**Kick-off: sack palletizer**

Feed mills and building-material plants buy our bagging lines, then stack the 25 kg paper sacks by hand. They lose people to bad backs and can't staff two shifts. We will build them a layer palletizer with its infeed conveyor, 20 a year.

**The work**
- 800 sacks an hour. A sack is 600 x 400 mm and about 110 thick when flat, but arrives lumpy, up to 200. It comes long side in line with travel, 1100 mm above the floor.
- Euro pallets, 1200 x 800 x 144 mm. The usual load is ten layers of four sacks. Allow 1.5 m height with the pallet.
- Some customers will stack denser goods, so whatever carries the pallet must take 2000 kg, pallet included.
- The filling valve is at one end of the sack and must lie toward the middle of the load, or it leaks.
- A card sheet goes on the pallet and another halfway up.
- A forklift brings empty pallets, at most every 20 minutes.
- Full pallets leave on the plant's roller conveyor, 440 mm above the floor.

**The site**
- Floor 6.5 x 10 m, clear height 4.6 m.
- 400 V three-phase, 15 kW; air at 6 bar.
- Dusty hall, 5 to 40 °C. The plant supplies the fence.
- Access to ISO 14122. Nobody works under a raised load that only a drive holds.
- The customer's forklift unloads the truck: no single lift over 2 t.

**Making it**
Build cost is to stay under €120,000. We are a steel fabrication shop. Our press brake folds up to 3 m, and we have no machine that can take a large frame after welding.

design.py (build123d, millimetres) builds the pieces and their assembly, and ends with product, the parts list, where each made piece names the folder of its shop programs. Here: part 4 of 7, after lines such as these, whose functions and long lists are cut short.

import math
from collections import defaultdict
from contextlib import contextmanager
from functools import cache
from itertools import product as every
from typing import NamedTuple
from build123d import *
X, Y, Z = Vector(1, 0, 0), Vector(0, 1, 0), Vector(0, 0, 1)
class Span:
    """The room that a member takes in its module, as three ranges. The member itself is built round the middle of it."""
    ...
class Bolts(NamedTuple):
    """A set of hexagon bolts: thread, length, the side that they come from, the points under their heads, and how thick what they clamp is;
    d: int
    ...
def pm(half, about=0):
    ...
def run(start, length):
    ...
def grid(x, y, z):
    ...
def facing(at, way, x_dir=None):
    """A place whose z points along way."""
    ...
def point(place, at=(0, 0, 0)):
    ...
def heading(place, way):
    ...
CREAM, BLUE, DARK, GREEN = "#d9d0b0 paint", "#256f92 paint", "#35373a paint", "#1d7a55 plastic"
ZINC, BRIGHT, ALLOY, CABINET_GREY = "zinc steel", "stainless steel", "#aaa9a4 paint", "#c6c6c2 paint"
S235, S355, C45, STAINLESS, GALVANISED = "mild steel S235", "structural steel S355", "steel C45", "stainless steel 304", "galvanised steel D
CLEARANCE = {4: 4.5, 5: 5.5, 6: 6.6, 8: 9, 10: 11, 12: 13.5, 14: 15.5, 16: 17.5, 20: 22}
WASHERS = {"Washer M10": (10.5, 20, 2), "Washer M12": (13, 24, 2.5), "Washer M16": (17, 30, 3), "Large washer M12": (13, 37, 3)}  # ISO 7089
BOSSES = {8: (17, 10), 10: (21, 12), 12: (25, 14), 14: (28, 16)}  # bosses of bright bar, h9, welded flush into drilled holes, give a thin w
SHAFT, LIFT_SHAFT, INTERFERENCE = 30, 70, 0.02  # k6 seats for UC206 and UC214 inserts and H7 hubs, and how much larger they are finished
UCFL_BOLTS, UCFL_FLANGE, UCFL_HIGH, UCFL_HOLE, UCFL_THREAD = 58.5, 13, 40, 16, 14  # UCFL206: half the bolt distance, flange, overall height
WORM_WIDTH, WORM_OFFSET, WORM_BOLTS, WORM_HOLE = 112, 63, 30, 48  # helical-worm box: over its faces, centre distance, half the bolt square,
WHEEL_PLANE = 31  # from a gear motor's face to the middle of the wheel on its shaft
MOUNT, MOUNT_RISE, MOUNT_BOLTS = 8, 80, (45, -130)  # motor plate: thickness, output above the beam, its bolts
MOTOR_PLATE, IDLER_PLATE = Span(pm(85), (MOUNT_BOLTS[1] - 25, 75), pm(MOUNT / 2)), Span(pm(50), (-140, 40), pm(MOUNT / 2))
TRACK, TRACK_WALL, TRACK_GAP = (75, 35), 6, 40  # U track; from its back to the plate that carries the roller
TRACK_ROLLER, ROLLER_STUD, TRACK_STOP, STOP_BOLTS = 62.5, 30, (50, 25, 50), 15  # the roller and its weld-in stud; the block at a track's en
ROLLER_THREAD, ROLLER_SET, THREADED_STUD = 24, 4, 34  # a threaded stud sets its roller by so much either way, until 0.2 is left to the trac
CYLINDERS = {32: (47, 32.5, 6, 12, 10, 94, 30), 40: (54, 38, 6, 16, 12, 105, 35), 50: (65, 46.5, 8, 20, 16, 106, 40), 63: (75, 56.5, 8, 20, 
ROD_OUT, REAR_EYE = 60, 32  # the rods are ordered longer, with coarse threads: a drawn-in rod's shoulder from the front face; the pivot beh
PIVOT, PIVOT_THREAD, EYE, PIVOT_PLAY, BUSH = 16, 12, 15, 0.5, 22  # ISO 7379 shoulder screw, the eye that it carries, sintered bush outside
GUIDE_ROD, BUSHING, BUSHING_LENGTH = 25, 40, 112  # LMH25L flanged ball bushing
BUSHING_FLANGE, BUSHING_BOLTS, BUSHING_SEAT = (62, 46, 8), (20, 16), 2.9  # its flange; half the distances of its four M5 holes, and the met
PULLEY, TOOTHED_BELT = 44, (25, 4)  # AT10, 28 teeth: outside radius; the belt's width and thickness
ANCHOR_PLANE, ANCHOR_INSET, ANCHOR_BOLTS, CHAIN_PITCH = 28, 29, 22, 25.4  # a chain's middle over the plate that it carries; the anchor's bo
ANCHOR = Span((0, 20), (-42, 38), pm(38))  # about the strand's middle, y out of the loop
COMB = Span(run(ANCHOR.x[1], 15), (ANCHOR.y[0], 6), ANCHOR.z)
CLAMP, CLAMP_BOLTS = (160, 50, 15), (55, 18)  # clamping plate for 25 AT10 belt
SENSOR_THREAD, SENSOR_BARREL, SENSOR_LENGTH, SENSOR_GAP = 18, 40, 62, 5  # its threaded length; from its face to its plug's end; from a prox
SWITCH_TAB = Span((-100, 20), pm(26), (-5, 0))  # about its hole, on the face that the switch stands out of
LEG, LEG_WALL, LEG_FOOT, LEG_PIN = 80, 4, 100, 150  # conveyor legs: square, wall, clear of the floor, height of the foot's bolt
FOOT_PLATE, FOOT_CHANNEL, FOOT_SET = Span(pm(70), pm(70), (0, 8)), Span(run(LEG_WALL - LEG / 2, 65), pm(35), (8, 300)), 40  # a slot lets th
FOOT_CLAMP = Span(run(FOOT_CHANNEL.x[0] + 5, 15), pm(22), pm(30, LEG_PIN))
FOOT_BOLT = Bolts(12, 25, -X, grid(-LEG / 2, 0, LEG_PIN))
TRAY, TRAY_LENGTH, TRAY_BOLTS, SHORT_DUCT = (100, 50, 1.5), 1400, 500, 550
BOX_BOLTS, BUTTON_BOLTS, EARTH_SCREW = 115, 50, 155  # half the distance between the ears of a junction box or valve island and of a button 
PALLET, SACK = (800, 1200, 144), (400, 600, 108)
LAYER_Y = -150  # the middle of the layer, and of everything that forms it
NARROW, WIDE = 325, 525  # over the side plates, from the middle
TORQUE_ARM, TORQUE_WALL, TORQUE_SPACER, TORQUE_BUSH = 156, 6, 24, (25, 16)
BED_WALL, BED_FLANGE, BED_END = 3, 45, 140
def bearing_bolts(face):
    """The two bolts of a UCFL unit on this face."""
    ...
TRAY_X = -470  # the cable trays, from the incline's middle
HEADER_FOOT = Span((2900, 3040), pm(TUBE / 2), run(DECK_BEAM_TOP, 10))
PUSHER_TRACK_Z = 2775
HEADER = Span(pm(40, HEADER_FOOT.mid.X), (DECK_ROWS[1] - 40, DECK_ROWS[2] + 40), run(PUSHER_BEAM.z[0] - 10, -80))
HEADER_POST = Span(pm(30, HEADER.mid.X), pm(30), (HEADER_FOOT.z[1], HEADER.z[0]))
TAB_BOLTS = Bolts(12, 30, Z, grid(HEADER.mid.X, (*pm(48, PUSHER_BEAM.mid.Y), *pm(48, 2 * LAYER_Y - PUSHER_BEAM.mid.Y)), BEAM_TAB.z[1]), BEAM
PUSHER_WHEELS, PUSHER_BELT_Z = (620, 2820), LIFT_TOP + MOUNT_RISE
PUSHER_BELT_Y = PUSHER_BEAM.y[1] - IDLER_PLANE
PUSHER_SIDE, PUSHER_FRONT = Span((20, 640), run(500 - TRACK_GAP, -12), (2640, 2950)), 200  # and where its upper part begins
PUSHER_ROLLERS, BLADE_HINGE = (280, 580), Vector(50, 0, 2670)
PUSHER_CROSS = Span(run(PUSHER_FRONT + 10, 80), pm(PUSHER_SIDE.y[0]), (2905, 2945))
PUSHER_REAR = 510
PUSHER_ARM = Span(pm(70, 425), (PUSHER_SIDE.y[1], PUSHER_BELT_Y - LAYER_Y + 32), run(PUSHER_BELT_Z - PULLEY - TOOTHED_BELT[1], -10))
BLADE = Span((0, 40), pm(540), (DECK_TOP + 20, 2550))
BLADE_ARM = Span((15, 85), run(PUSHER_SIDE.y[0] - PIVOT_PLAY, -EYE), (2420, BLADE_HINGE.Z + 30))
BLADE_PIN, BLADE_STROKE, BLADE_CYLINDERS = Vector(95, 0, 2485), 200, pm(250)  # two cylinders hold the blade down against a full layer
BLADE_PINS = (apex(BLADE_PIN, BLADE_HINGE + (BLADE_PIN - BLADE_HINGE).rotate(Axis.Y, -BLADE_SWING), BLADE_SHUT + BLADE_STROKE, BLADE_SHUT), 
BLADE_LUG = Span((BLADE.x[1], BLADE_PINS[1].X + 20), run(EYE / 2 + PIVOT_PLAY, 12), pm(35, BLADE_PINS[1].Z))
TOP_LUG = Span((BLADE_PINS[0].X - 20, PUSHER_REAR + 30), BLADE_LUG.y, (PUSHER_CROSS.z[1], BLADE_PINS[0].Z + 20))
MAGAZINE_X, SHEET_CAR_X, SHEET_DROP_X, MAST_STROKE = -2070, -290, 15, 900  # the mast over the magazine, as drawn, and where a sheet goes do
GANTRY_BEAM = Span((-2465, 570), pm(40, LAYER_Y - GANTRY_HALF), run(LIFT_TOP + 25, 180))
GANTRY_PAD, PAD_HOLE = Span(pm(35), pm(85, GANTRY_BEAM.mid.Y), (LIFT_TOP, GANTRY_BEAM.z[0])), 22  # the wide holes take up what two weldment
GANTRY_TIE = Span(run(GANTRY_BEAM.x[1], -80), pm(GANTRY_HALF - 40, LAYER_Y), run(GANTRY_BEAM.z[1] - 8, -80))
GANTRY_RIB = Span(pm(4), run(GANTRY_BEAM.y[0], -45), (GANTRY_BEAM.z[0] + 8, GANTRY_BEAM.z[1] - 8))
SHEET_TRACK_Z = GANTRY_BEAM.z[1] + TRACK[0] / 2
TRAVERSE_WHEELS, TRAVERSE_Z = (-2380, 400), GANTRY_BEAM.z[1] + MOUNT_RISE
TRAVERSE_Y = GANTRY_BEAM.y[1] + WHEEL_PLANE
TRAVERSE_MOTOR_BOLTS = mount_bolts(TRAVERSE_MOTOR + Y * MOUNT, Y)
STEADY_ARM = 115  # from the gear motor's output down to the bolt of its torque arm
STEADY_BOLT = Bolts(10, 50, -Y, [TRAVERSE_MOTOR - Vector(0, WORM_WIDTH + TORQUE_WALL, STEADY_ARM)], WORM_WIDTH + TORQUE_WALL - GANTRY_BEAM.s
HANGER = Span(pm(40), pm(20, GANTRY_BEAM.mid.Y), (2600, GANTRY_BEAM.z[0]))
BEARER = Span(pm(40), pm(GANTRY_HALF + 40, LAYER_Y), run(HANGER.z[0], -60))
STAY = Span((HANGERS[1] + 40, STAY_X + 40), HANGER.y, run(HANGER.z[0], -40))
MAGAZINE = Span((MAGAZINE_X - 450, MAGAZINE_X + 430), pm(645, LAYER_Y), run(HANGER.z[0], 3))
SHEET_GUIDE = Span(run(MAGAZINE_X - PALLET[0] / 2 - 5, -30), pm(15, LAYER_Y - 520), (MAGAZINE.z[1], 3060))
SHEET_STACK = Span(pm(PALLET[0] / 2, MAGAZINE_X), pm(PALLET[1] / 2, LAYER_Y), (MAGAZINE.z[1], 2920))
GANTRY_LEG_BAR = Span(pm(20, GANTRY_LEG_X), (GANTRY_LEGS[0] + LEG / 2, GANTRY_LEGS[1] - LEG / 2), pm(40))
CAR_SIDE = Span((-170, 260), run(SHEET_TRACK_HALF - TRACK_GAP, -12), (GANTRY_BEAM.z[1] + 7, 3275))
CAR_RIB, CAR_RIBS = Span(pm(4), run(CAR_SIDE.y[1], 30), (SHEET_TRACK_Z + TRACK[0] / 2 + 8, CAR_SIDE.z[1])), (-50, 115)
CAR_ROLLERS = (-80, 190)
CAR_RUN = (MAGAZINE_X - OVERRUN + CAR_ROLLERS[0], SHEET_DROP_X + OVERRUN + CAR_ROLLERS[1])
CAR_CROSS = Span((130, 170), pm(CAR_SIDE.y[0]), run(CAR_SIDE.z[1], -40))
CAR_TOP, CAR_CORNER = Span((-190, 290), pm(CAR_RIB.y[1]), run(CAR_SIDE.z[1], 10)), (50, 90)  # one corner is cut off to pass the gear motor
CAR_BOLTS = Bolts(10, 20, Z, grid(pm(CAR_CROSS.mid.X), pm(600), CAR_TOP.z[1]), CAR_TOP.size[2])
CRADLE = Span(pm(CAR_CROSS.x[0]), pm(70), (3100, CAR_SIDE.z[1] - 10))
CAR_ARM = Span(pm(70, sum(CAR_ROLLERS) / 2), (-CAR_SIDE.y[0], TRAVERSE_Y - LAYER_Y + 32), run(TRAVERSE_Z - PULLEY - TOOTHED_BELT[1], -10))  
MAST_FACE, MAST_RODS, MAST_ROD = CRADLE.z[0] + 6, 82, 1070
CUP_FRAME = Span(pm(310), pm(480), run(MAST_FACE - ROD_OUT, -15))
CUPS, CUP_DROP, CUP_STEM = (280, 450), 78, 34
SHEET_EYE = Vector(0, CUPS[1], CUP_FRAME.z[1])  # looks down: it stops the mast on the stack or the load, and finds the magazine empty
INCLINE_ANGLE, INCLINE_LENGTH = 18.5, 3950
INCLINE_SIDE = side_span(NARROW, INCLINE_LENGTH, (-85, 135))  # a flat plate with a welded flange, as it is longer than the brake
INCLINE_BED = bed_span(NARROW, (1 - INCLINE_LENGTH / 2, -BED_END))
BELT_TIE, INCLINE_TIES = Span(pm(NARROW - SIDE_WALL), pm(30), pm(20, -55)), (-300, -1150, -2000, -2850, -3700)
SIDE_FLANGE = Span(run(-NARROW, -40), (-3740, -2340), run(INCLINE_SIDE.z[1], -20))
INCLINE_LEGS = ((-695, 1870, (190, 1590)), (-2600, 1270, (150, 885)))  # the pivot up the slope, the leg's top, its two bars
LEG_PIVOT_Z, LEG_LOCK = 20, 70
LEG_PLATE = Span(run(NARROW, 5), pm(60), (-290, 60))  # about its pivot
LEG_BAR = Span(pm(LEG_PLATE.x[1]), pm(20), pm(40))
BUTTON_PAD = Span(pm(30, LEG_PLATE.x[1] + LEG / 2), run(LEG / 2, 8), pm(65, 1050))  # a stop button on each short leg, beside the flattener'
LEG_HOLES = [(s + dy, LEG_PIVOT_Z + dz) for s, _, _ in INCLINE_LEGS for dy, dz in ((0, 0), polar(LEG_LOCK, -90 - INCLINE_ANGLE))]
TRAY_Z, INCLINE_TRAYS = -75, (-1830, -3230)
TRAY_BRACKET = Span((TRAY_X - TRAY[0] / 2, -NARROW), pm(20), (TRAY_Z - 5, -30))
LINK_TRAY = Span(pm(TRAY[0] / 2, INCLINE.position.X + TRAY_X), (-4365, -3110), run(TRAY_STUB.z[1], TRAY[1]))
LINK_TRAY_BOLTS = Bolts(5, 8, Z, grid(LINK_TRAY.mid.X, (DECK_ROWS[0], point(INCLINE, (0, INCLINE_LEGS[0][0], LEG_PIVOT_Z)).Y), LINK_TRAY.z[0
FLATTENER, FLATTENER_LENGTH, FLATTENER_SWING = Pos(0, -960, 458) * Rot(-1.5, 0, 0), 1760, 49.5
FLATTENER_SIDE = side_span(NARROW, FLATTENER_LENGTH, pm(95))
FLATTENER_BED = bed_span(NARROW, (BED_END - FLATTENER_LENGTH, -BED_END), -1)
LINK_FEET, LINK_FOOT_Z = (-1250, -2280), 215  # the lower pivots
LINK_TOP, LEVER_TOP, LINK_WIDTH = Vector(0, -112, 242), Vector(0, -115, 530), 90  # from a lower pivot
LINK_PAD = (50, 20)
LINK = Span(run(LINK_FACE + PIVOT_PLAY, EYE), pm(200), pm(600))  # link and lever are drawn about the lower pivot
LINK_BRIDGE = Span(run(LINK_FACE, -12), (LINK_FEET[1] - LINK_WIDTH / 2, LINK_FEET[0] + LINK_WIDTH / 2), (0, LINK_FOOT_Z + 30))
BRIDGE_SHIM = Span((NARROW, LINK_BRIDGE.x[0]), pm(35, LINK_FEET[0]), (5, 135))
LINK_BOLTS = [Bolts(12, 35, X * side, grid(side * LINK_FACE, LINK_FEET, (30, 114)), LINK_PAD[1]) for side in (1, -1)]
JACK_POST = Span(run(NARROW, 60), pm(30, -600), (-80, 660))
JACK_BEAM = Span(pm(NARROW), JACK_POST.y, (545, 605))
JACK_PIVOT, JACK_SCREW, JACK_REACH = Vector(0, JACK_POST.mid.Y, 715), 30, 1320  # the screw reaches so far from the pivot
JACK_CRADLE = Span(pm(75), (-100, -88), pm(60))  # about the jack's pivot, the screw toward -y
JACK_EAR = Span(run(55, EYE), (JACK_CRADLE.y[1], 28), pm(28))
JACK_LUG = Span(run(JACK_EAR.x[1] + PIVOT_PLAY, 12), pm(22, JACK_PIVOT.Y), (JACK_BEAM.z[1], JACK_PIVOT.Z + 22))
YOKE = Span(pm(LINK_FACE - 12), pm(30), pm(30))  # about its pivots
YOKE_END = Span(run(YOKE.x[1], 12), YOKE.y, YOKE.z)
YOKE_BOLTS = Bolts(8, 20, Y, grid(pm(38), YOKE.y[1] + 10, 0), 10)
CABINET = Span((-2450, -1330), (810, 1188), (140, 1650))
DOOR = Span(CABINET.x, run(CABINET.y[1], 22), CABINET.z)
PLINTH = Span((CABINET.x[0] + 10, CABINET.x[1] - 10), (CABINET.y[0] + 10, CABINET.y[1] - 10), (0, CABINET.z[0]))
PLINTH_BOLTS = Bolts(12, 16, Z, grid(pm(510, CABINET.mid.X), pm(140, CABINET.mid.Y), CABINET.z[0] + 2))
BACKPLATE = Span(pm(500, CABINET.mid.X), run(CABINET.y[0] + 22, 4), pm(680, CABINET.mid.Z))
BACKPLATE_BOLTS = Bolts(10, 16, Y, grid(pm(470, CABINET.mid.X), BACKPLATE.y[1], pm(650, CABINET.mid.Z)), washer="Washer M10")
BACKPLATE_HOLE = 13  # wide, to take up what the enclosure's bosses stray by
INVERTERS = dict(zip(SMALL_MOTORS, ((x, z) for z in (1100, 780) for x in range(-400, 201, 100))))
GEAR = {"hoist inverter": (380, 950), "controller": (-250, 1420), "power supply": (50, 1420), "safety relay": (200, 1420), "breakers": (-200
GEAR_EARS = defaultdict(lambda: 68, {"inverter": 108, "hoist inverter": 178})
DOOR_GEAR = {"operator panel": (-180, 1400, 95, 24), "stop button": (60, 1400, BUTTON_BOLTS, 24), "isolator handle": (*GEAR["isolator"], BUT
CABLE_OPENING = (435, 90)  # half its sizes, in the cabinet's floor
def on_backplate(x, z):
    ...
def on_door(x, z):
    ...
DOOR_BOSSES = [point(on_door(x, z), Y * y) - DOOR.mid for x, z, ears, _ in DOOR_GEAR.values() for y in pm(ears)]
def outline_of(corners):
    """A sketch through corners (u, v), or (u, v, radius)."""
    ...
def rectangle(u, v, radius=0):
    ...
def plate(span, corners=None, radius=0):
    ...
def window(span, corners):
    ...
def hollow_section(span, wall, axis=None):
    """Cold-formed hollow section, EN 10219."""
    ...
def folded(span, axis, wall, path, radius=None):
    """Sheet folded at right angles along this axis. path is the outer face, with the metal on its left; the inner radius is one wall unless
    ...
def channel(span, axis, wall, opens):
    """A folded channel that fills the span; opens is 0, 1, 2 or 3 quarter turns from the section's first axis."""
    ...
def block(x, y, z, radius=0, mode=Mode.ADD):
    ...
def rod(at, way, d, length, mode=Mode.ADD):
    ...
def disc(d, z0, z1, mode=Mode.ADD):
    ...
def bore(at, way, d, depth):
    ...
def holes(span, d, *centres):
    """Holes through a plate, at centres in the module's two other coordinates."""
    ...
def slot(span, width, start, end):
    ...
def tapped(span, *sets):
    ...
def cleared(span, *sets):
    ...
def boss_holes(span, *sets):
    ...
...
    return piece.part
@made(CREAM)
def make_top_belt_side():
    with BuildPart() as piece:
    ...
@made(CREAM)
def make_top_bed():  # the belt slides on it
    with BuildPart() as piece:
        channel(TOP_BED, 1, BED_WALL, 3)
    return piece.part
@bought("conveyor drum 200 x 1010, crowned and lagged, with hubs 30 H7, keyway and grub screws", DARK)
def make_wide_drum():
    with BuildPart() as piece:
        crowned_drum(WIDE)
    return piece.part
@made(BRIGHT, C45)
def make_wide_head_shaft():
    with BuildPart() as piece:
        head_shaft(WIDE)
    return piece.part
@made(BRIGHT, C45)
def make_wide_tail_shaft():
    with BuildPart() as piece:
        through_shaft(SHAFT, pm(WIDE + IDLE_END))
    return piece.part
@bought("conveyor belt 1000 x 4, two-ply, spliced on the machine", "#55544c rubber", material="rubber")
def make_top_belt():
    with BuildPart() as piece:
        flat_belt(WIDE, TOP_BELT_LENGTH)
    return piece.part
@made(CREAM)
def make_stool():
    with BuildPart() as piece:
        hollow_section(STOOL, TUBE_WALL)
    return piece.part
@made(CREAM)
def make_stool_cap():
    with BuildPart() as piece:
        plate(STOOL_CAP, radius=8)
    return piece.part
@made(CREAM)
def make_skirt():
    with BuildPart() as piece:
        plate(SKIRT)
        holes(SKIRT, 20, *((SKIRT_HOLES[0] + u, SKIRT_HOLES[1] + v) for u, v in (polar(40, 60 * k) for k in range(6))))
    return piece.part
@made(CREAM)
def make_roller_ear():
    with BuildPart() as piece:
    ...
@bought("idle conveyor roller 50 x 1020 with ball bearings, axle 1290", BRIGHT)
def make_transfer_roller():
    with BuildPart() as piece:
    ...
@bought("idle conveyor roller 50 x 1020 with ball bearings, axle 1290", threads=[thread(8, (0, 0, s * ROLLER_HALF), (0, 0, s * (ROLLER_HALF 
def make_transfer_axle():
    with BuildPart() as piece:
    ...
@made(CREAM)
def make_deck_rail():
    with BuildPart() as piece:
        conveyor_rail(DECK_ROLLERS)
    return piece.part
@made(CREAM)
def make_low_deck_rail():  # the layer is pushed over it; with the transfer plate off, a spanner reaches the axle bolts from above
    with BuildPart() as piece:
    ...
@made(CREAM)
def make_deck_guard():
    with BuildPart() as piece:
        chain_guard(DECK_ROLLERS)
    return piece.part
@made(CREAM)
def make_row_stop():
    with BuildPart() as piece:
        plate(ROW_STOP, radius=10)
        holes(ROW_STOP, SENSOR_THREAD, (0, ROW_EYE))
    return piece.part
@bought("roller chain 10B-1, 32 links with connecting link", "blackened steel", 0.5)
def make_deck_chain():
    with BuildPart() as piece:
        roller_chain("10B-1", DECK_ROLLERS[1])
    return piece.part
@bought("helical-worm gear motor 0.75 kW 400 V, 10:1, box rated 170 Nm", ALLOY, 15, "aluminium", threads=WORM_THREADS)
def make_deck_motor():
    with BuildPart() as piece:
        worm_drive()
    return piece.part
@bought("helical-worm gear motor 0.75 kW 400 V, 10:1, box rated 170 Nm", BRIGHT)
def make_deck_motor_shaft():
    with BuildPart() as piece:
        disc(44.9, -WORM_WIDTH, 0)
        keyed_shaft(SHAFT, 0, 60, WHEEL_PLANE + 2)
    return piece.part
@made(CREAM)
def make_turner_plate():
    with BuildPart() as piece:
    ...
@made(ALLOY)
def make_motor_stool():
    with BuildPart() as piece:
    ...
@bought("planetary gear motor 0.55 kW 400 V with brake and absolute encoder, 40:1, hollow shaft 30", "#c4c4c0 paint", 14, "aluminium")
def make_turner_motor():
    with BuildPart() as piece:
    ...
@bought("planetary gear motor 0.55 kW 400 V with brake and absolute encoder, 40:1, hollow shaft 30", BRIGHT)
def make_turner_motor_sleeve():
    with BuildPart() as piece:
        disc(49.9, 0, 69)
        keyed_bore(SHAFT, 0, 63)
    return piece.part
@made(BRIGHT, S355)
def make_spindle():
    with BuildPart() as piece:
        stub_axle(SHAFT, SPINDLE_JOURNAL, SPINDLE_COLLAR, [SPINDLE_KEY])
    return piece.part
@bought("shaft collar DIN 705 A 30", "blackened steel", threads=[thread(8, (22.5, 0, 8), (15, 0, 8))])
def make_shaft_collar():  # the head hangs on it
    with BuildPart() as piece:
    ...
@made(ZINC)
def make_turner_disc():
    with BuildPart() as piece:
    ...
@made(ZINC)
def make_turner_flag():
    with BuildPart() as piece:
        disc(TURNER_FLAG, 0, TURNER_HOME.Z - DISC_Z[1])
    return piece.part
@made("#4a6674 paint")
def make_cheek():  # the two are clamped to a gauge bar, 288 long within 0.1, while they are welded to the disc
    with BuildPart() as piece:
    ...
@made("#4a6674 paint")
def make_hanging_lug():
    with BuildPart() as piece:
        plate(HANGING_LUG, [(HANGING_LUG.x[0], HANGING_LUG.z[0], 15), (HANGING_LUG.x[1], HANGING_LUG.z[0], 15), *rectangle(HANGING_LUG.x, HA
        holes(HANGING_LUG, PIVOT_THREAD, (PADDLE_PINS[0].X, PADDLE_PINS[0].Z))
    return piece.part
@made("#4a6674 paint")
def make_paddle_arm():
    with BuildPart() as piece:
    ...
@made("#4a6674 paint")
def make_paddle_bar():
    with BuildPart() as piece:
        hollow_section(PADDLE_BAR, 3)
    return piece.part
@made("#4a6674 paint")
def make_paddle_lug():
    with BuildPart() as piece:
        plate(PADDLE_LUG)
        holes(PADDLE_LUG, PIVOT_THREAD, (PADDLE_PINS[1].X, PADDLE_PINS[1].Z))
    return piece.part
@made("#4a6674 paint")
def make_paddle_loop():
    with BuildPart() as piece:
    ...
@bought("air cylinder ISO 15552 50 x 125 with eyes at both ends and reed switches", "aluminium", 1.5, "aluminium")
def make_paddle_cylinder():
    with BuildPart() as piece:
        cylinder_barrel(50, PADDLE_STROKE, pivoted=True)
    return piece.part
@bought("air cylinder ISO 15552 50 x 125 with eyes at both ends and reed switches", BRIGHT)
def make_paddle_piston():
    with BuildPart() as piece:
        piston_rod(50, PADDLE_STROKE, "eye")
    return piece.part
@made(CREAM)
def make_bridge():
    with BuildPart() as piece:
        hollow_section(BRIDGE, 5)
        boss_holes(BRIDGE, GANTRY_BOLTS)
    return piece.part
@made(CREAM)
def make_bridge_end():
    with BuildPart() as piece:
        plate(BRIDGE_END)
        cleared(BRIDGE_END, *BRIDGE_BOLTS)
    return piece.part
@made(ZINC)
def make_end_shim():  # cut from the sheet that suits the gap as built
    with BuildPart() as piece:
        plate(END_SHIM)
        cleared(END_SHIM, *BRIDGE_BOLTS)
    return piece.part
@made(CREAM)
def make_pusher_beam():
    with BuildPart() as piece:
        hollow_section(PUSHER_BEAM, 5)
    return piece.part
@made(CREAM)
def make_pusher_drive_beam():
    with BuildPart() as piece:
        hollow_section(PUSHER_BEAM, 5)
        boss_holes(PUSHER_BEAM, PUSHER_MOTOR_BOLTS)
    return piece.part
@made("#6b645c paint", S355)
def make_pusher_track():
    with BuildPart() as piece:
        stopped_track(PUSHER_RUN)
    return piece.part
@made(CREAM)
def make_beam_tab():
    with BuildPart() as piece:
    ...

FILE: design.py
@made(CREAM)
def make_header():
    with BuildPart() as piece:
        hollow_section(HEADER, 5)
        boss_holes(HEADER, TAB_BOLTS)
    return piece.part


@made(CREAM)
def make_header_post():
    with BuildPart() as piece:
        hollow_section(HEADER_POST, 4)
    return piece.part


@made(CREAM)
def make_header_foot():
    with BuildPart() as piece:
        plate(HEADER_FOOT, radius=6)
        holes(HEADER_FOOT, CLEARANCE[12], *((x, 0) for x in pm(52, HEADER_FOOT.mid.X)))
    return piece.part


@made(BLUE)
def make_pusher_side():
    with BuildPart() as piece:
        (x0, x1), _, (z0, z1) = PUSHER_SIDE.ranges
        plate(PUSHER_SIDE, [(x0, z0, 28), (x0 + 70, z0, 28), (x0 + 150, z0 + 92), (x1, z0 + 92, 10), (x1, z1, 10), (PUSHER_FRONT, z1, 10), (PUSHER_FRONT, z0 + 165), (x0, z0 + 70, 20)])
        holes(PUSHER_SIDE, ROLLER_THREAD, *((x, PUSHER_TRACK_Z) for x in PUSHER_ROLLERS))
        holes(PUSHER_SIDE, PIVOT_THREAD, (BLADE_HINGE.X, BLADE_HINGE.Z))
    return piece.part


@made(BLUE)
def make_pusher_cross():
    with BuildPart() as piece:
        hollow_section(PUSHER_CROSS, 4)
    return piece.part


@made(BLUE)
def make_pusher_arm():
    with BuildPart() as piece:
        plate(PUSHER_ARM)
        holes(PUSHER_ARM, 8, *every(pm(CLAMP_BOLTS[0], PUSHER_ARM.mid.X), pm(CLAMP_BOLTS[1], PUSHER_BELT_Y - LAYER_Y)))
    return piece.part


@made(BLUE)
def make_top_lug():
    with BuildPart() as piece:
        (x0, x1), _, (z0, z1) = TOP_LUG.ranges
        plate(TOP_LUG, [(PUSHER_REAR - 25, z0), (x1, z0), (x1, z0 + 40), (x0 + 35, z1, 15), (x0, z1, 15), (x0, z1 - 38, 15), (PUSHER_REAR - 25, z0 + 15)])
        holes(TOP_LUG, PIVOT_THREAD, (BLADE_PINS[0].X, BLADE_PINS[0].Z))
    return piece.part


@made(CREAM)
def make_blade():
    with BuildPart() as piece:
        hollow_section(BLADE, 3)
    return piece.part


@made(CREAM)
def make_blade_arm():
    with BuildPart() as piece:
        (x0, x1), _, (z0, z1) = BLADE_ARM.ranges
        plate(BLADE_ARM, [(BLADE.x[1], z0), (x1 - 25, z0), (x1, BLADE.z[1]), (x1, z1, 28), (x0, z1, 28), (x0, BLADE.z[1]), (BLADE.x[1], BLADE.z[1])])
        holes(BLADE_ARM, BUSH, (BLADE_HINGE.X, BLADE_HINGE.Z))
    return piece.part


@made(CREAM)
def make_blade_lug():
    with BuildPart() as piece:
        (x0, x1), _, (z0, z1) = BLADE_LUG.ranges
        plate(BLADE_LUG, [(x0, z0), (x1, z0 + 17, 12), (x1, z1 - 17, 12), (x0, z1)])
        holes(BLADE_LUG, PIVOT_THREAD, (BLADE_PINS[1].X, BLADE_PINS[1].Z))
    return piece.part


@bought("air cylinder ISO 15552 63 x 200 with eyes at both ends and reed switches", "aluminium", 2.5, "aluminium")
def make_blade_cylinder():
    with BuildPart() as piece:
        cylinder_barrel(63, BLADE_STROKE, pivoted=True)
    return piece.part


@bought("air cylinder ISO 15552 63 x 200 with eyes at both ends and reed switches", BRIGHT)
def make_blade_piston():
    with BuildPart() as piece:
        piston_rod(63, BLADE_STROKE, "eye")
    return piece.part


@bought("helical-worm gear motor 1.1 kW 400 V with brake and absolute encoder, 10:1, box rated 170 Nm", ALLOY, 19, "aluminium", threads=WORM_THREADS)
def make_pusher_motor():
    with BuildPart() as piece:
        worm_drive(260)
        mirror(about=Plane.XZ, mode=Mode.REPLACE)
    return piece.part


@bought("helical-worm gear motor 1.1 kW 400 V with brake and absolute encoder, 10:1, box rated 170 Nm", BRIGHT)
def make_pusher_motor_shaft():
    with BuildPart() as piece:
        disc(44.9, -WORM_WIDTH, 0)
        keyed_shaft(SHAFT, 0, 60, WHEEL_PLANE + 2)
    return piece.part


@bought("toothed belt 25 AT10, steel cords, open length 4680", "black rubber", material="TPU")
def make_pusher_belt():
    with BuildPart() as piece:
        loop(PUSHER_WHEELS[1] - PUSHER_WHEELS[0], PULLEY, PULLEY + TOOTHED_BELT[1], TOOTHED_BELT[0])
    return piece.part


@made(CREAM)
def make_gantry_beam():
    with BuildPart() as piece:
        hollow_section(GANTRY_BEAM, 4)
    return piece.part


@made(CREAM)
def make_gantry_drive_beam():
    with BuildPart() as piece:
        hollow_section(GANTRY_BEAM, 5)
        boss_holes(GANTRY_BEAM, TRAVERSE_MOTOR_BOLTS, STEADY_BOLT)
    return piece.part


@made(CREAM)
def make_gantry_pad():
    with BuildPart() as piece:
        plate(GANTRY_PAD, radius=6)
        holes(GANTRY_PAD, PAD_HOLE, *((0, y) for y in pm(62, GANTRY_BEAM.mid.Y)))
    return piece.part


@made(CREAM)
def make_gantry_tie():
    with BuildPart() as piece:
        hollow_section(GANTRY_TIE, 4)
    return piece.part


@made(CREAM)
def make_gantry_rib():
    with BuildPart() as piece:
        _, (y0, y1), (z0, z1) = GANTRY_RIB.ranges
        plate(GANTRY_RIB, [(y1, z0), (y1, z1), (y1 - 12, z1), (y0, z0 + 15), (y0, z0)])
    return piece.part


@made("#6b645c paint", S355)
def make_sheet_track():
    with BuildPart() as piece:
        stopped_track(CAR_RUN)
    return piece.part


@made(CREAM)
def make_hanger():
    with BuildPart() as piece:
        hollow_section(HANGER, 3)
    return piece.part


@made(CREAM)
def make_magazine_bearer():
    with BuildPart() as piece:
        hollow_section(BEARER, 3)
    return piece.part


@made(CREAM)
def make_magazine_stay():
    with BuildPart() as piece:
        hollow_section(STAY, 3)
    return piece.part


@made(CREAM)
def make_magazine_floor():
    with BuildPart() as piece:
        plate(MAGAZINE, radius=10)
    return piece.part


@made(CREAM)
def make_sheet_guide():
    with BuildPart() as piece:
        hollow_section(SHEET_GUIDE, 2)
    return piece.part


@made(CREAM)
def make_gantry_leg():
    with BuildPart() as piece:
        leg_tube(BEARER.z[0])
    return piece.part


@made(CREAM)
def make_gantry_leg_bar():
    with BuildPart() as piece:
        hollow_section(GANTRY_LEG_BAR, 3)
    return piece.part


@bought("corrugated board layer sheets 1200 x 800, a stack", "#b98a66 paint", 45, "card", prop=True)
def make_sheet_stack():
    with BuildPart() as piece:
        for k in range(12):
            high = SHEET_STACK.size[2] / 12
            block(pm(PALLET[0] / 2 - 4 * (k % 2)), pm(PALLET[1] / 2 - 4 * (k % 2)), run(k * high, high))
    return piece.part


@made(CREAM)
def make_car_side():
    with BuildPart() as piece:
        plate(CAR_SIDE)
        holes(CAR_SIDE, ROLLER_THREAD, *((x, SHEET_TRACK_Z) for x in CAR_ROLLERS))
    return piece.part


@made(CREAM)
def make_car_rib():
    with BuildPart() as piece:
        _, (y0, y1), (z0, z1) = CAR_RIB.ranges
        plate(CAR_RIB, [(y0, z0), (y0 + 10, z0), (y1, z1 - 15), (y1, z1), (y0, z1)])
    return piece.part


@made(CREAM)
def make_car_cross():
    with BuildPart() as piece:
        hollow_section(CAR_CROSS, 4)
        boss_holes(CAR_CROSS, CAR_BOLTS)
    return piece.part

@made(DARK)
def make_car_top():
    with BuildPart() as piece:
        (x0, x1), (y0, y1), _ = CAR_TOP.ranges
        plate(CAR_TOP, [(x0, y0 + CAR_CORNER[1]), (x0 + CAR_CORNER[0], y0), (x1, y0, 10), (x1, y1, 10), (x0, y1, 10)])
        window(CAR_TOP, rectangle(pm(105), pm(45), 15))
        cleared(CAR_TOP, CAR_BOLTS)
    return piece.part


@made(CREAM)
def make_mast_cradle():
    with BuildPart() as piece:
        channel(CRADLE, 1, 6, 1)
        half = CYLINDERS[50][1] / 2
        bushings = [hole for x in pm(MAST_RODS) for hole in bushing_holes((x, 0), 1)]
        for d, at in ((CYLINDERS[50][6] + 1, (0, 0)), *((CLEARANCE[8], at) for at in every(pm(half), pm(half))), *bushings):
            bore((*at, -CRADLE.size[2] / 2), Z, d, 6)
    return piece.part


@made(CREAM)
def make_car_arm():
    with BuildPart() as piece:
        plate(CAR_ARM)
        holes(CAR_ARM, 8, *every(pm(CLAMP_BOLTS[0], CAR_ARM.mid.X), pm(CLAMP_BOLTS[1], TRAVERSE_Y - LAYER_Y)))
    return piece.part


@bought("air cylinder ISO 15552 50 x 900, cushioned, with rod lock and reed switches", "aluminium", 4.2, "aluminium", threads=cylinder_threads(50))
def make_mast_cylinder():
    with BuildPart() as piece:
        cylinder_barrel(50, MAST_STROKE)
    return piece.part


@bought("air cylinder ISO 15552 50 x 900, cushioned, with rod lock and reed switches", BRIGHT, threads=rod_thread(50))
def make_mast_piston():
    with BuildPart() as piece:
        piston_rod(50, MAST_STROKE)
    return piece.part


@made(BRIGHT, "hardened shaft steel")
def make_mast_rod():
    with BuildPart() as piece:
        disc(GUIDE_ROD, -MAST_ROD, 0)
        bore((0, 0, 0), -Z, 10, 28)
    return piece.part


@made("aluminium", "aluminium 5052-H32")
def make_cup_frame():
    with BuildPart() as piece:
        (_, x), (_, y), _ = CUP_FRAME.ranges
        quarter = [(110, 50, 20), (50, 110, 20), (50, y - 60, 20), (x, y - 60, 20), (x, y, 20)]
        half = [*((u, -v, r) for u, v, r in reversed(quarter)), *quarter]
        plate(CUP_FRAME, [*half, *((-u, -v, r) for u, v, r in half)])
        holes(CUP_FRAME, CLEARANCE[16], (0, 0))
        holes(CUP_FRAME, CLEARANCE[10], *((u, 0) for u in pm(MAST_RODS)))
        holes(CUP_FRAME, CLEARANCE[16], *every(pm(CUPS[0]), pm(CUPS[1])))
        holes(CUP_FRAME, SENSOR_THREAD, (SHEET_EYE.X, SHEET_EYE.Y))
    return piece.part


@bought("suction cup 80, nitrile, on a sprung stem M16, with ejector and vacuum switch", "black rubber", 0.15, "rubber NBR", threads=[thread(16, (0, 0, 0), (0, 0, -CUP_STEM), male=True)])
def make_suction_cup():
    with BuildPart() as piece:
        hexagon(24, 10)
        shank(16, 0, CUP_STEM)
        turned([(0, 10), (8, 10), (8, 50), (16, 50), (16, 60), (40, CUP_DROP), (37, CUP_DROP), (13, 65), (0, 65)])
    return piece.part


@bought("helical-worm gear motor 0.37 kW 400 V with brake and absolute encoder, 10:1, box rated 170 Nm, with torque arm", ALLOY, 13, "aluminium", threads=WORM_THREADS)
def make_traverse_motor():
    with BuildPart() as piece:
        worm_drive()
        back, foot = -WORM_WIDTH - TORQUE_WALL, -STEADY_ARM - 15
        extrude(Plane.XY.offset(back) * outline_of([(foot, -22, 8), (0, -55, 20), (55, 0, 30), (0, 55, 20), (foot, 22, 8)]), TORQUE_WALL, dir=Z)
        block(pm(15, -STEADY_ARM), pm(22), (back, -GANTRY_BEAM.size[1]), 8)
        disc(45, back, -WORM_WIDTH, Mode.SUBTRACT)
        block(pm(CLEARANCE[10] / 2, -STEADY_ARM), pm(13.5), (back, -GANTRY_BEAM.size[1]), 5, Mode.SUBTRACT)
    return piece.part


@bought("helical-worm gear motor 0.37 kW 400 V with brake and absolute encoder, 10:1, box rated 170 Nm, with torque arm", BRIGHT)
def make_traverse_motor_shaft():
    with BuildPart() as piece:
        disc(44.9, -WORM_WIDTH, 0)
        keyed_shaft(SHAFT, 0, 60, WHEEL_PLANE + 2)
    return piece.part


@bought("toothed belt 25 AT10, steel cords, open length 5840", "black rubber", material="TPU")
def make_traverse_belt():
    with BuildPart() as piece:
        loop(TRAVERSE_WHEELS[1] - TRAVERSE_WHEELS[0], PULLEY, PULLEY + TOOTHED_BELT[1], TOOTHED_BELT[0])
    return piece.part


@made(CREAM)
def make_incline_side():
    with BuildPart() as piece:
        belt_side(INCLINE_SIDE, INCLINE_LENGTH)
        holes(INCLINE_SIDE, CLEARANCE[12], *LEG_HOLES)
        holes(INCLINE_SIDE, BOSSES[12][0], *((at.Y, at.Z) for at in LINK_BOLTS[0].points))
    return piece.part


@made(CREAM)
def make_side_flange():
    with BuildPart() as piece:
        hollow_section(SIDE_FLANGE, 2)
    return piece.part


@made(CREAM)
def make_incline_bed():  # the belt slides on it
    with BuildPart() as piece:
        channel(INCLINE_BED, 1, BED_WALL, 3)
    return piece.part


@made(CREAM)
def make_belt_tie():
    with BuildPart() as piece:
        hollow_section(BELT_TIE, 3)
    return piece.part


@bought("conveyor belt 600 x 4, rough top, 8530 long, spliced on the machine", "#5a554c rubber", material="rubber")
def make_incline_belt():
    with BuildPart() as piece:
        flat_belt(NARROW, INCLINE_LENGTH)
    return piece.part


@made(CREAM)
def make_tall_leg():
    with BuildPart() as piece:
        leg_tube(INCLINE_LEGS[0][1])
    return piece.part


@made(CREAM)
def make_short_leg():
    with BuildPart() as piece:
        leg_tube(INCLINE_LEGS[1][1])
    return piece.part


@made(CREAM)
def make_leg_bar():
    with BuildPart() as piece:
        hollow_section(LEG_BAR, 3)
    return piece.part


@made(CREAM)
def make_leg_plate():
    with BuildPart() as piece:
        (y0, y1), (z0, z1) = LEG_PLATE.y, LEG_PLATE.z
        plate(LEG_PLATE, [(-LEG / 2, z0), (LEG / 2, z0), (LEG / 2, z0 + 130), (y1, z0 + 180), (y1, z1, 58), (y0, z1, 58), (y0, z0 + 180), (-LEG / 2, z0 + 130)])
        holes(LEG_PLATE, CLEARANCE[12], (0, 0))
        slot(LEG_PLATE, CLEARANCE[12] + 1, (-10, -LEG_LOCK), (10, -LEG_LOCK))
    return piece.part


@made(CREAM)
def make_button_pad():
    with BuildPart() as piece:
        plate(BUTTON_PAD, radius=6)
        holes(BUTTON_PAD, 5, *((BUTTON_PAD.mid.X, z) for z in pm(BUTTON_BOLTS, BUTTON_PAD.mid.Z)))
    return piece.part


@made(CREAM)
def make_tray_bracket():
    with BuildPart() as piece:
        (x0, x1), _, (z0, z1) = TRAY_BRACKET.ranges
        folded(TRAY_BRACKET, 1, 5, [(x0, z0), (x1, z0), (x1, z1)])
        tapped(TRAY_BRACKET, tray_bolts(grid(TRAY_X, 0, TRAY_Z)))
    return piece.part


@made(ZINC, GALVANISED)
def make_link_tray():
    with BuildPart() as piece:
        channel(LINK_TRAY, 1, TRAY[2], 1)
        cleared(LINK_TRAY, LINK_TRAY_BOLTS)
    return piece.part


@made(CREAM)
def make_flattener_side():
    with BuildPart() as piece:
        belt_side(FLATTENER_SIDE, FLATTENER_LENGTH)
    return piece.part


@made(CREAM)
def make_flattener_bed():  # presses the belt on the sack
    with BuildPart() as piece:
        channel(FLATTENER_BED, 1, BED_WALL, 1)
    return piece.part


@bought("conveyor belt 600 x 4, two-ply, 4150 long, spliced on the machine", "#77736a rubber", material="rubber")
def make_flattener_belt():
    with BuildPart() as piece:
        flat_belt(NARROW, FLATTENER_LENGTH)
    return piece.part


@made(CREAM)
def make_link_pad():
    with BuildPart() as piece:
        disc(LINK_PAD[0], 0, LINK_PAD[1])
        disc(PIVOT_THREAD, 0, LINK_PAD[1], Mode.SUBTRACT)
    return piece.part


@made(ZINC)
def make_link_bridge():
    with BuildPart() as piece:
        (y0, y1), (z0, z1), w = LINK_BRIDGE.y, LINK_BRIDGE.z, LINK_WIDTH
        plate(LINK_BRIDGE, [(y0, z0, 10), (y0 + w, z0, 10), (y0 + w, z1 - w, 20), (y1 - w, z1 - w, 20), (y1 - w, z0, 10), (y1, z0, 10), (y1, z1, 25), (y0, z1, 25)])
        cleared(LINK_BRIDGE, LINK_BOLTS[0])
        holes(LINK_BRIDGE, PIVOT_THREAD, *((y, LINK_FOOT_Z) for y in LINK_FEET))
    return piece.part


@made(ZINC)
def make_bridge_shim():
    with BuildPart() as piece:
        plate(BRIDGE_SHIM, radius=8)
        cleared(BRIDGE_SHIM, LINK_BOLTS[0])
    return piece.part


@made(ZINC)
def make_link():
    with BuildPart() as piece:
        link_outline(Vector(), LINK_TOP * 1.1)
        holes(LINK, BUSH, (0, 0), (LINK_TOP.Y, LINK_TOP.Z))
    return piece.part


@made(ZINC)
def make_lever():
    with BuildPart() as piece:
        link_outline(Vector(), LINK_TOP, LEVER_TOP)
        holes(LINK, BUSH, (0, 0), (LINK_TOP.Y, LINK_TOP.Z), (LEVER_TOP.Y, LEVER_TOP.Z))
    return piece.part


@made(CREAM)
def make_jack_post():
    with BuildPart() as piece:
        hollow_section(JACK_POST, 4)
    return piece.part


@made(CREAM)
def make_jack_post_cap():
    with BuildPart() as piece:
        plate(Span(JACK_POST.x, JACK_POST.y, (0, 3)), radius=8)
    return piece.part


@made(CREAM)
def make_jack_beam():
    with BuildPart() as piece:
        hollow_section(JACK_BEAM, 4)
    return piece.part


@made(CREAM)
def make_jack_lug():
    with BuildPart() as piece:
        (y0, y1), (z0, z1) = JACK_LUG.y, JACK_LUG.z
        plate(JACK_LUG, [(y0, z0), (y1, z0), (y1, z1, 20), (y0, z1, 20)])
        holes(JACK_LUG, PIVOT_THREAD, (JACK_PIVOT.Y, JACK_PIVOT.Z))
    return piece.part


@made(ZINC)
def make_jack_cradle():
    with BuildPart() as piece:
        plate(JACK_CRADLE, radius=10)
        flange_holes(JACK_CRADLE, (0, 0), WORM_BOLTS, 8, WORM_HOLE)
    return piece.part


@made(ZINC)
def make_jack_ear():
    with BuildPart() as piece:
        (y0, y1), (z0, z1) = JACK_EAR.y, JACK_EAR.z
        plate(JACK_EAR, [(y0, z0), (y1, z0, 26), (y1, z1, 26), (y0, z1)])
        holes(JACK_EAR, BUSH, (0, 0))
    return piece.part


@bought("lead screw jack Tr30x6, travelling nut, with 0.37 kW 400 V worm gear motor, brake and encoder", ALLOY, 19, "aluminium", threads=[*WORM_THREADS, thread(20, (0, 0, -JACK_CRADLE.y[0] - JACK_REACH), (0, 0, 22 - JACK_CRADLE.y[0] - JACK_REACH), male=True)])
def make_gap_jack():
    with BuildPart() as piece:
        worm_drive()
        tip = -JACK_CRADLE.y[0] - JACK_REACH
        disc(46, -WORM_WIDTH, -4)
        disc(JACK_SCREW, tip + 22, -WORM_WIDTH)
        disc(20, tip, tip + 22)
    return piece.part


@bought("lead screw jack Tr30x6, travelling nut, with 0.37 kW 400 V worm gear motor, brake and encoder", "bronze", material="bronze")
def make_gap_jack_nut():
    with BuildPart() as piece:
        extrude(slot_sketch(104, 56), 10)
        disc(48, 0, 60)
        disc(JACK_SCREW + 0.06, 0, 60, Mode.SUBTRACT)
        for at in grid(pm(YOKE_BOLTS.points[1].X), 0, 0):
            bore(at, Z, CLEARANCE[8], 10)
    return piece.part


@made(CREAM)
def make_yoke():
    with BuildPart() as piece:
        hollow_section(YOKE, 5)
        bore((0, YOKE.y[0], 0), Y, JACK_SCREW + 2, YOKE.size[1])
        boss_holes(YOKE, YOKE_BOLTS)
    return piece.part


@made(CREAM)
def make_yoke_end():
    with BuildPart() as piece:
        plate(YOKE_END, radius=10)
        holes(YOKE_END, PIVOT_THREAD, (0, 0))
    return piece.part


@bought("steel enclosure 1120 x 1510 x 400, IP54, with hinged door and lock", CABINET_GREY, threads=[thread(10, at - CABINET.mid - Y * 4, at - CABINET.mid - Y * 22) for at in BACKPLATE_BOLTS.points])
def make_cabinet():  # the cables come in through a sliding floor plate with foam lips and a clamp rail; it is drawn as an opening
    with BuildPart() as piece:
        x, y, z = (pm(s / 2) for s in CABINET.size)
        block(x, y, z, 4)
        block(pm(x[1] - 2), (y[0] + 2, y[1]), pm(z[1] - 2), mode=Mode.SUBTRACT)
        block(pm(CABLE_OPENING[0]), pm(CABLE_OPENING[1]), run(z[0], 2), 10, Mode.SUBTRACT)
        for at in BACKPLATE_BOLTS.points:
            rod(at - CABINET.mid - Y * 4, -Y, 24, 21)
            bore(at - CABINET.mid - Y * 4, -Y, 10, 18)
        for at in PLINTH_BOLTS.points:
            bore(at - CABINET.mid, -Z, CLEARANCE[12], 2)
    return piece.part


@bought("steel enclosure 1120 x 1510 x 400, IP54, with hinged door and lock", CABINET_GREY, threads=[thread(5, at, at - Y * 10) for at in DOOR_BOSSES])
def make_cabinet_door():
    with BuildPart() as piece:
        x, y, z = (pm(s / 2) for s in DOOR.size)
        block(x, y, z, 4)
        block(pm(x[1] - 2), (y[0], y[1] - 2), pm(z[1] - 2), mode=Mode.SUBTRACT)
        block(pm(14, x[1] - 50), run(y[1], 22), pm(80), 5)
        for at in DOOR_BOSSES:
            rod(at, -Y, 12, 12)
            bore(at, -Y, 5, 10)
        for u, v, _, hole in DOOR_GEAR.values():
            bore(on_door(u, v).position - DOOR.mid, -Y, hole, 2)
    return piece.part


@bought("enclosure plinth 1100 x 360 x 140 with cable openings", DARK, 14, threads=[thread(12, at - PLINTH.mid - Z * 2, at - PLINTH.mid - Z * 18) for at in PLINTH_BOLTS.points])
def make_plinth():
    with BuildPart() as piece:
        x, y, z = (pm(s / 2) for s in PLINTH.size)
        block(x, y, z, 6)
        block(pm(x[1] - 70), pm(y[1] - 70), z, mode=Mode.SUBTRACT)
        block(pm(x[1] - 3), pm(y[1] - 3), (z[0] + 3, z[1] - 18), mode=Mode.SUBTRACT)
        block(pm(x[1]), pm(CABLE_OPENING[1]), pm(35, 5), mode=Mode.SUBTRACT)
        block(pm(40, GEAR["isolator"][0]), (0, y[1]), pm(35, 5), mode=Mode.SUBTRACT)
        for at in PLINTH_BOLTS.points:
            bore(at - PLINTH.mid, -Z, 12, 22)
    return piece.part


@made(ZINC, GALVANISED)
def make_backplate():
    with BuildPart() as piece:
        plate(BACKPLATE, radius=5)
        holes(BACKPLATE, BACKPLATE_HOLE, *((at.X, at.Z) for at in BACKPLATE_BOLTS.points))
        tapped(BACKPLATE, *(ear_bolts(on_backplate(*at), GEAR_EARS[name], 4) for name, at in (*GEAR.items(), *(("inverter", at) for at in INVERTERS.values()))))
    return piece.part


@bought("frequency inverter 400 V 1.5 kW with fan, encoder input, safe torque off and brake output", "#2f3a44 plastic", 1.4, "ABS")
def make_inverter():
    with BuildPart() as piece:
        eared_box(72, 190, 160, GEAR_EARS["inverter"], 4)
    return piece.part


@bought("frequency inverter 400 V 7.5 kW with fan, encoder input, safe torque off and braking resistor", "#2f3a44 plastic", 6.5, "ABS")
def make_hoist_inverter():
    with BuildPart() as piece:
        eared_box(170, 330, 200, GEAR_EARS["hoist inverter"], 4)
    return piece.part


@bought("PLC 24 V on its rail, with 48 inputs, 32 outputs and fieldbus", "#4a5560 plastic", 1.8, "ABS")
def make_controller():
    with BuildPart() as piece:
        eared_box(380, 110, 80, GEAR_EARS["controller"], 4)
    return piece.part


@bought("power supply 400 V to 24 V 10 A", "aluminium", 1.2, "aluminium")
def make_power_supply():
    with BuildPart() as piece:
        eared_box(90, 110, 125, GEAR_EARS["power supply"], 4)
    return piece.part


@bought("safety relay 24 V, two channels, with two contactors", "#e3c21c plastic", 1.1, "ABS")
def make_safety_relay():
    with BuildPart() as piece:
        eared_box(135, 110, 115, GEAR_EARS["safety relay"], 4)
    return piece.part


@bought("row of circuit breakers, terminals 400 V and earth bar on its rail", "#b9bcc0 plastic", 5, "ABS")
def make_breakers():
    with BuildPart() as piece:
        eared_box(520, 110, 85, GEAR_EARS["breakers"], 4)
    return piece.part


@bought("lockable main isolator 400 V 40 A with fuses", "#b9bcc0 plastic", 0.9, "ABS")
def make_isolator():
    with BuildPart() as piece:
        eared_box(110, 110, 100, GEAR_EARS["isolator"], 4)
    return piece.part


@bought("touch panel 7 inch, 24 V, IP65", "#2f3a44 plastic", 0.9, "ABS")
def make_operator_panel():
    with BuildPart() as piece:
        eared_box(215, 160, 40, DOOR_GEAR["operator panel"][2])
        block(pm(78), pm(47), (39, 40), mode=Mode.SUBTRACT)
    return piece.part


@bought("door handle for the main isolator, lockable, with its shaft", "#c0281e plastic", 0.2, "ABS")
def make_isolator_handle():
    with BuildPart() as piece:
        eared_box(66, 66, 18, BUTTON_BOLTS)
        block(pm(30), pm(8), (18, 44), 6)
        disc(8, BACKPLATE.y[1] + 100 - DOOR.y[1], 0)
    return piece.part


@bought("filter fan 24 V 20 W, 120 m3/h, IP54", CABINET_GREY, 0.9, "ABS")
def make_filter_fan():
    with BuildPart() as piece:
        louvred_box()
        disc(170, -70, 0)
    return piece.part


@bought("outlet filter 204 x 204, IP54", CABINET_GREY, 0.3, "ABS")
def make_outlet_filter():
    with BuildPart() as piece:
        louvred_box()
    return piece.part


@made(CREAM)
def make_duct():
    with BuildPart() as piece:
        duct(TRAY_LENGTH)
    return piece.part


@made(CREAM)
def make_short_duct():
    with BuildPart() as piece:
        duct(SHORT_DUCT)
    return piece.part


# ================================================================ erection
PLACES, SHAPES, BODIES, JOINS, ORDER = defaultdict(list), {}, defaultdict(list), [], []
JOINTS, LOOPS, COUPLES, DRIVES, STOPS, CABLES, ANCHORED, TOOLS = [], [], [], [], [], [], [], []
GLANDS = {}
NOW = {"frame": Location(), "body": "frame", "steps": ORDER, "welded": None}


@contextmanager
def within(**changes):
    """Work in a module's frame, on a moving body, or on a weldment."""
    before = dict(NOW)
    NOW.update(changes, frame=NOW["frame"] * changes.get("frame", Location()))
    yield
    NOW.update(before)


def world(at):
    return [round(v, 3) for v in point(NOW["frame"], at)]


def toward(way):
    return [round(v, 6) for v in heading(NOW["frame"], way)]


def step(names, way, travel):
    """way: the side that they come from, a list of moves from their place outward, or how they are laid in place."""
    if isinstance(way, str):
        NOW["steps"].append({"put": names, "in_place": way})
    elif isinstance(way, list):
        NOW["steps"].append({"put": names, "path": [toward(move) for move in way]})
    else:
        NOW["steps"].append({"put": names, "from": toward(way), "travel": travel})


@contextmanager
def aside(way=Z, travel=400, welded=False, **changes):
    """What is put inside is built on the bench, then goes in as one. In a weldment, members that touch are MIG welded."""
    steps = []
    with within(steps=steps, welded=[] if welded else None, **changes):
        yield
    name = f"group {sum(map(len, PLACES.values()))}.{len(steps)}"
    NOW["steps"].append({"group": name, "steps": steps})
    step([f"@{name}"], way, travel)


def copy_of(piece, shape, place, body=None):
    place = NOW["frame"] * place
    PLACES[piece].append(place)
    SHAPES[piece] = shape
    name = f"{piece}-{len(PLACES[piece])}"
    BODIES[body or NOW["body"]].append(name)
    if NOW["welded"] is not None:
        solid = shape.moved(place)
        box = solid.bounding_box(optimal=False)
        for other, other_solid, other_box in NOW["welded"]:
            gaps = sorted(map(max, box.min - other_box.max, other_box.min - box.max))
            if gaps[2] < 0.3 and gaps[1] < -1 and solid.distance_to(other_solid) < 0.3:
                JOINS.append([name, other, "weld"])
        NOW["welded"].append((name, solid, box))
    return name


def put(make, places, way=Z, travel=200, body=None):
    names = [copy_of(name_of(make), make(), place, body) for place in (places if isinstance(places, list) else [places])]
    step(names, way, travel)
    return names if isinstance(places, list) else names[0]


def put_unit(fixed, moving, place, way, bodies, shift=Location(), travel=200):
    """The fixed and the moving part of a bought unit, and the bodies that they belong to."""
    names = [copy_of(name_of(make), make(), at, body) for make, at, body in zip((fixed, moving), (place, place * shift), bodies)]
    step(names, way, travel)
    return names

def washers(name, points, way, path=None, travel=40):
    PIECES[name] = {"bought": "large washer ISO 7093 M12", "finish": ZINC, "material": "steel"} if name.startswith("Large") else {"bought": name.replace("Washer", "ISO7089")}
    step([copy_of(name, make_washer(name), facing(at, way)) for at in points], path or way, travel)


def screw(*sets, out=2, then=None, cap=False):
    """out: how far a bolt's tip starts from its hole; then: the move that takes it clear from there; cap: socket heads in place of hexagons."""
    names = []
    for bolts in sets:
        kind, standard, make = ("Cap screw", "ISO4762", make_cap_screw) if cap else ("Bolt", "ISO4017", make_bolt)
        piece, travel = f"{kind} M{bolts.d}x{bolts.length}", bolts.length + out
        path, rise = [bolts.way * travel, then] if then else bolts.way, bolts.way * (WASHERS[bolts.washer][2] if bolts.washer else 0)
        if bolts.washer:
            washers(bolts.washer, bolts.points, bolts.way, path, travel)
        PIECES[piece] = {"bought": f"{standard} M{bolts.d}x{bolts.length}"}
        names = [copy_of(piece, make(bolts.d, bolts.length), facing(at + rise, bolts.way)) for at in bolts.points]
        step(names, path, travel)
    return names


def screw_on(place, d, length, points, **way_in):
    """Bolts along a place's z, at points in its coordinates."""
    return screw(Bolts(d, length, heading(place, Z), [point(place, at) for at in points]), **way_in)


def nut(d, at, way, travel=40, then=()):
    PIECES[f"Nut M{d}"] = {"bought": f"ISO4032 M{d}"}
    step([copy_of(f"Nut M{d}", make_nut(d), facing(at, way))], [way * travel, *then] if then else way, travel)


def jack_screw(d, length, tip, seat, way, then):
    """A bolt whose tip pushes at this point, and its lock nut, on the face that lies seat from the tip."""
    with aside([way * (seat + 2), then]):
        nut(d, tip + way * seat, way)
        screw(Bolts(d, length, way, [tip + way * length]))


def bosses(*sets):
    """The weld bosses that these bolts go into."""
    for bolts in sets:
        make = {8: make_small_boss, 10: make_middle_boss, 12: make_large_boss, UCFL_THREAD: make_bearing_boss}[bolts.d]
        put(make, [facing(at - bolts.way * bolts.grip, bolts.way) for at in bolts.points], bolts.way, 20)


def hub_screw(place, d, z):
    """The set screw that holds the hub at this place on its shaft."""
    put(make_set_screw, place * facing((0, (d + INTERFERENCE) / 2 + 10, z), Y), heading(place, Y), 30)


def keyed_wheel(make, place, d, travel, way=None):
    name = put(make, place, way or heading(place, Z), travel)
    hub_screw(place, d, PIECES[name_of(make)]["threads"][0]["to"][2])
    return name


def press(*names):
    """Keys and bushes are pressed in."""
    JOINS.extend([names[0], other, "press"] for other in names[1:])


def joint(kind, name, at, axis, limits=None, on=None, **words):
    """A joint, and the body of the same name that it moves."""
    JOINTS.append({"name": name, "type": kind, "on": on or NOW["body"], "moves": name, "at": world(at), "axis": toward(axis), **({"range": list(limits)} if limits else {}), **words})


def pin_joint(first, second, at, axis):
    LOOPS.append({"between": [first, second], "at": world(at), "axis": toward(axis)})


def belt_couple(follows, drive, between, belt, **ratio):
    """ratio: degrees of the wheel for each mm of a slide that is clamped to one strand."""
    COUPLES.append({"follows": follows, "drive": drive, "between": list(between), "belt": belt, **ratio})


def drive(name, by, rated, peak, speed, **words):
    DRIVES.append({"joint": name, "by": list(by), "rated": rated, "peak": peak, "speed": speed, **words})


def worm_motor(case, output, name, face, wall, shift=Location(), travel=70):
    """A right-angle gear motor, bolted through a bracket of this wall; its output is a body of its own."""
    names = put_unit(case, output, face, -heading(face, Z), (None, name), shift, travel)
    screw_on(face, 8, 20, grid(pm(WORM_BOLTS), pm(WORM_BOLTS), wall))
    GLANDS[name] = (NOW["body"], NOW["frame"] * face)
    return names


def plate_drive(case, output, wheel, name, face, bolts):
    """A gear motor with its wheel, on a slotted plate that is bolted to the side of a beam."""
    out = heading(face, Z)
    upright = facing(point(face, (0, 0, MOUNT / 2)), out, Z.cross(out))
    with aside(Z):
        put(make_motor_plate, upright * MOTOR_PLATE.at)
        motor = worm_motor(case, output, name, face, MOUNT)
        with within(body=name):
            wheel = keyed_wheel(wheel, face * Pos(0, 0, WHEEL_PLANE), SHAFT, 60)
    screw(bolts)
    joint("hinge", name, face.position, out)
    return motor, wheel


def idler(stud, wheel, name, face, wall):
    out = heading(face, Z)
    names = put_unit(stud, wheel, face, out, (None, name), travel=40)
    nut(20, point(face, (0, 0, -wall)), -out, 24)
    joint("hinge", name, face.position, out)
    return names[1]


def belt_clamp(at, reach):
    """at: the middle of the strand's underside, where it lies on the carriage's arm; the plate is brought in along the belt from reach."""
    name = put(make_belt_clamp, Pos(at), [Z * 45, X * reach])
    screw(Bolts(8, 25, Z, grid(pm(CLAMP_BOLTS[0], at.X), pm(CLAMP_BOLTS[1], at.Y), at.Z + CLAMP[2])), out=30, then=X * 300)
    return name


def chain_anchor(at, out, wall):
    """A comb whose three teeth stand between the chain's rollers, on a block whose slot keeps the chain on it. at: on the plate of this wall that carries it, under the loop's +y strand."""
    place = facing(at, out.cross(Y), out)
    put(make_chain_anchor if out.X > 0 else make_left_chain_anchor, place * ANCHOR.at, Z, 100)
    comb = put(make_chain_comb, place * COMB.at, Z, 100)
    screw(Bolts(12, 55, -out, grid(at.X - wall * out.X, at.Y - ANCHOR_INSET, pm(ANCHOR_BOLTS, at.Z)), washer="Washer M12"))
    return comb


def flange_bearing(face, body, shaft):
    out = heading(face, Z)
    press(put_unit(make_flange_bearing, make_bearing_insert, face, out, (None, body), travel=190)[1], shaft)
    screw(bearing_bolts(face))


def track_rollers(points, way):
    put(make_track_roller, [facing(at, way) for at in points], way, 20)


def threaded_rollers(points, way, wall):
    """Rollers screwed into a carriage's side of this wall. With the carriage in its tracks, a key turns each out to the web from behind, and its nut locks it."""
    put(make_threaded_roller, [facing(at, way) for at in points], way, THREADED_STUD)
    put(make_roller_lock_nut, [facing(at - way * wall, -way) for at in points], -way, 20)


def track_stops(tracks, rollers, away):
    """The stops at both ends of the tracks at these places, each with its buffer; their bolts are brought in from away."""
    for place in tracks:
        for z, turn in zip(pm(stop_reach(rollers)), (0, 180)):
            with aside(heading(place, Y), 60), within(frame=place * Pos(0, TRACK_WALL, z) * Rot(0, turn, 0)):
                put(make_track_stop, Pos())
                put(make_track_buffer, Pos(0, TRACK_STOP[1] / 2, TRACK_STOP[2] / 2), Z, 20)
        screw(Bolts(6, 30, heading(place, Y), [point(place, at) for at in grid(pm(STOP_BOLTS), TRACK_WALL + TRACK_STOP[1], pm(stop_reach(rollers)))]), out=8, then=away * 300)


def pivot(at, out, then=None):
    """A shoulder screw in the face at this point."""
    return put(make_shoulder_screw, facing(at, out), [out * 36, then] if then else out, 36)


def bush(at, axis, lever):
    with within(welded=None):
        press(put(make_pivot_bush, facing(at, axis), axis, 20), lever)


def ball_bushing(face):
    put(make_ball_bushing, face, heading(face, Z), BUSHING_LENGTH)
    screw_on(face, 5, 12, grid(pm(BUSHING_BOLTS[0]), pm(BUSHING_BOLTS[1]), BUSHING_SEAT), out=8, cap=True)


def flange_cylinder(barrel, piston, size, face, wall, body, out=0, travel=110, then=None):
    """A cylinder whose front face is bolted to a bracket of this wall; out is how far its rod stands out, then the side that its bolts come from."""
    _, pattern, bolt, *_ = CYLINDERS[size]
    names = put_unit(barrel, piston, face, -heading(face, Z), (None, body), Pos(0, 0, ROD_OUT + out), travel)
    screw_on(face, bolt, max(20, wall + 10), grid(pm(pattern / 2), pm(pattern / 2), wall), out=16 if out or then else 2, then=then)
    return names


def swing_cylinder(barrel, piston, size, stroke, name, rear, front, lever, out, way=None):
    """A cylinder between two shoulder screws; rear and front are its eyes' middles, and the screws come from out."""
    along, length = (front - rear).normalized(), CYLINDERS[size][5] + stroke + REAR_EYE
    extension = (front - rear).length - length - ROD_OUT
    face = facing(rear + along * length, along, out.cross(along))
    names = put_unit(barrel, piston, face, way or out, (f"{name} barrel", f"{name} rod"), Pos(0, 0, ROD_OUT + extension), 100)
    pivot(rear - out * (EYE / 2 + PIVOT_PLAY), out, way and way[0])
    with within(body=lever):
        pivot(front - out * (EYE / 2 + PIVOT_PLAY), out, way and way[0])
    joint("hinge", f"{name} barrel", rear, out, (-25, 25))
    joint("slide", f"{name} rod", face.position, along, (-extension, stroke - extension), f"{name} barrel")
    pin_joint(f"{name} rod", lever, front, out)
    return names


def eared(make, face, ears=BOX_BOLTS, d=5, travel=60):
    put(make, face, heading(face, Z), travel)
    screw(ear_bolts(face, ears, d))


def junction_box(face):
    eared(make_junction_box, face)
    screw(earth_screw(face))


def tray(place):
    put(make_cable_tray, place * Pos(0, 0, TRAY[1] / 2), heading(place, Z), 60)
    screw_on(place, 5, 8, grid(0, pm(TRAY_BOLTS), TRAY[2]))


def photocell(at, looks, reach=11):
    """Screwed into the back of a plate at this point, until its lens lies so far beyond it."""
    put(make_photocell, facing(Vector(at) + looks * reach, looks), -looks, reach + 12)


def switch_tabs(tips, looks, along, stands):
    """The tabs for proximity switches with these tips, which stand so far out of them; along: from a tab's root to its hole."""
    put(make_switch_tab, [facing(tip - looks * stands, looks, along) * SWITCH_TAB.at for tip in tips], along, 60)


def switches(tips, looks, then=()):
    put(make_proximity_switch, [facing(tip, looks) for tip in tips], [-looks * (SENSOR_BARREL + 2), *then])


def leg_place(x, y, top):
    return Pos(x, y, (LEG_FOOT + top) / 2)


def plug_in_foot(x, y):
    with within(frame=Pos(x, y)):
        with aside(-Z, 220):
            with aside(welded=True):
                ANCHORED.append(put(make_foot_plate, FOOT_PLATE.at))
                put(make_foot_channel, FOOT_CHANNEL.at)
            put(make_foot_clamp, FOOT_CLAMP.at, X, 60)
        screw(FOOT_BOLT)
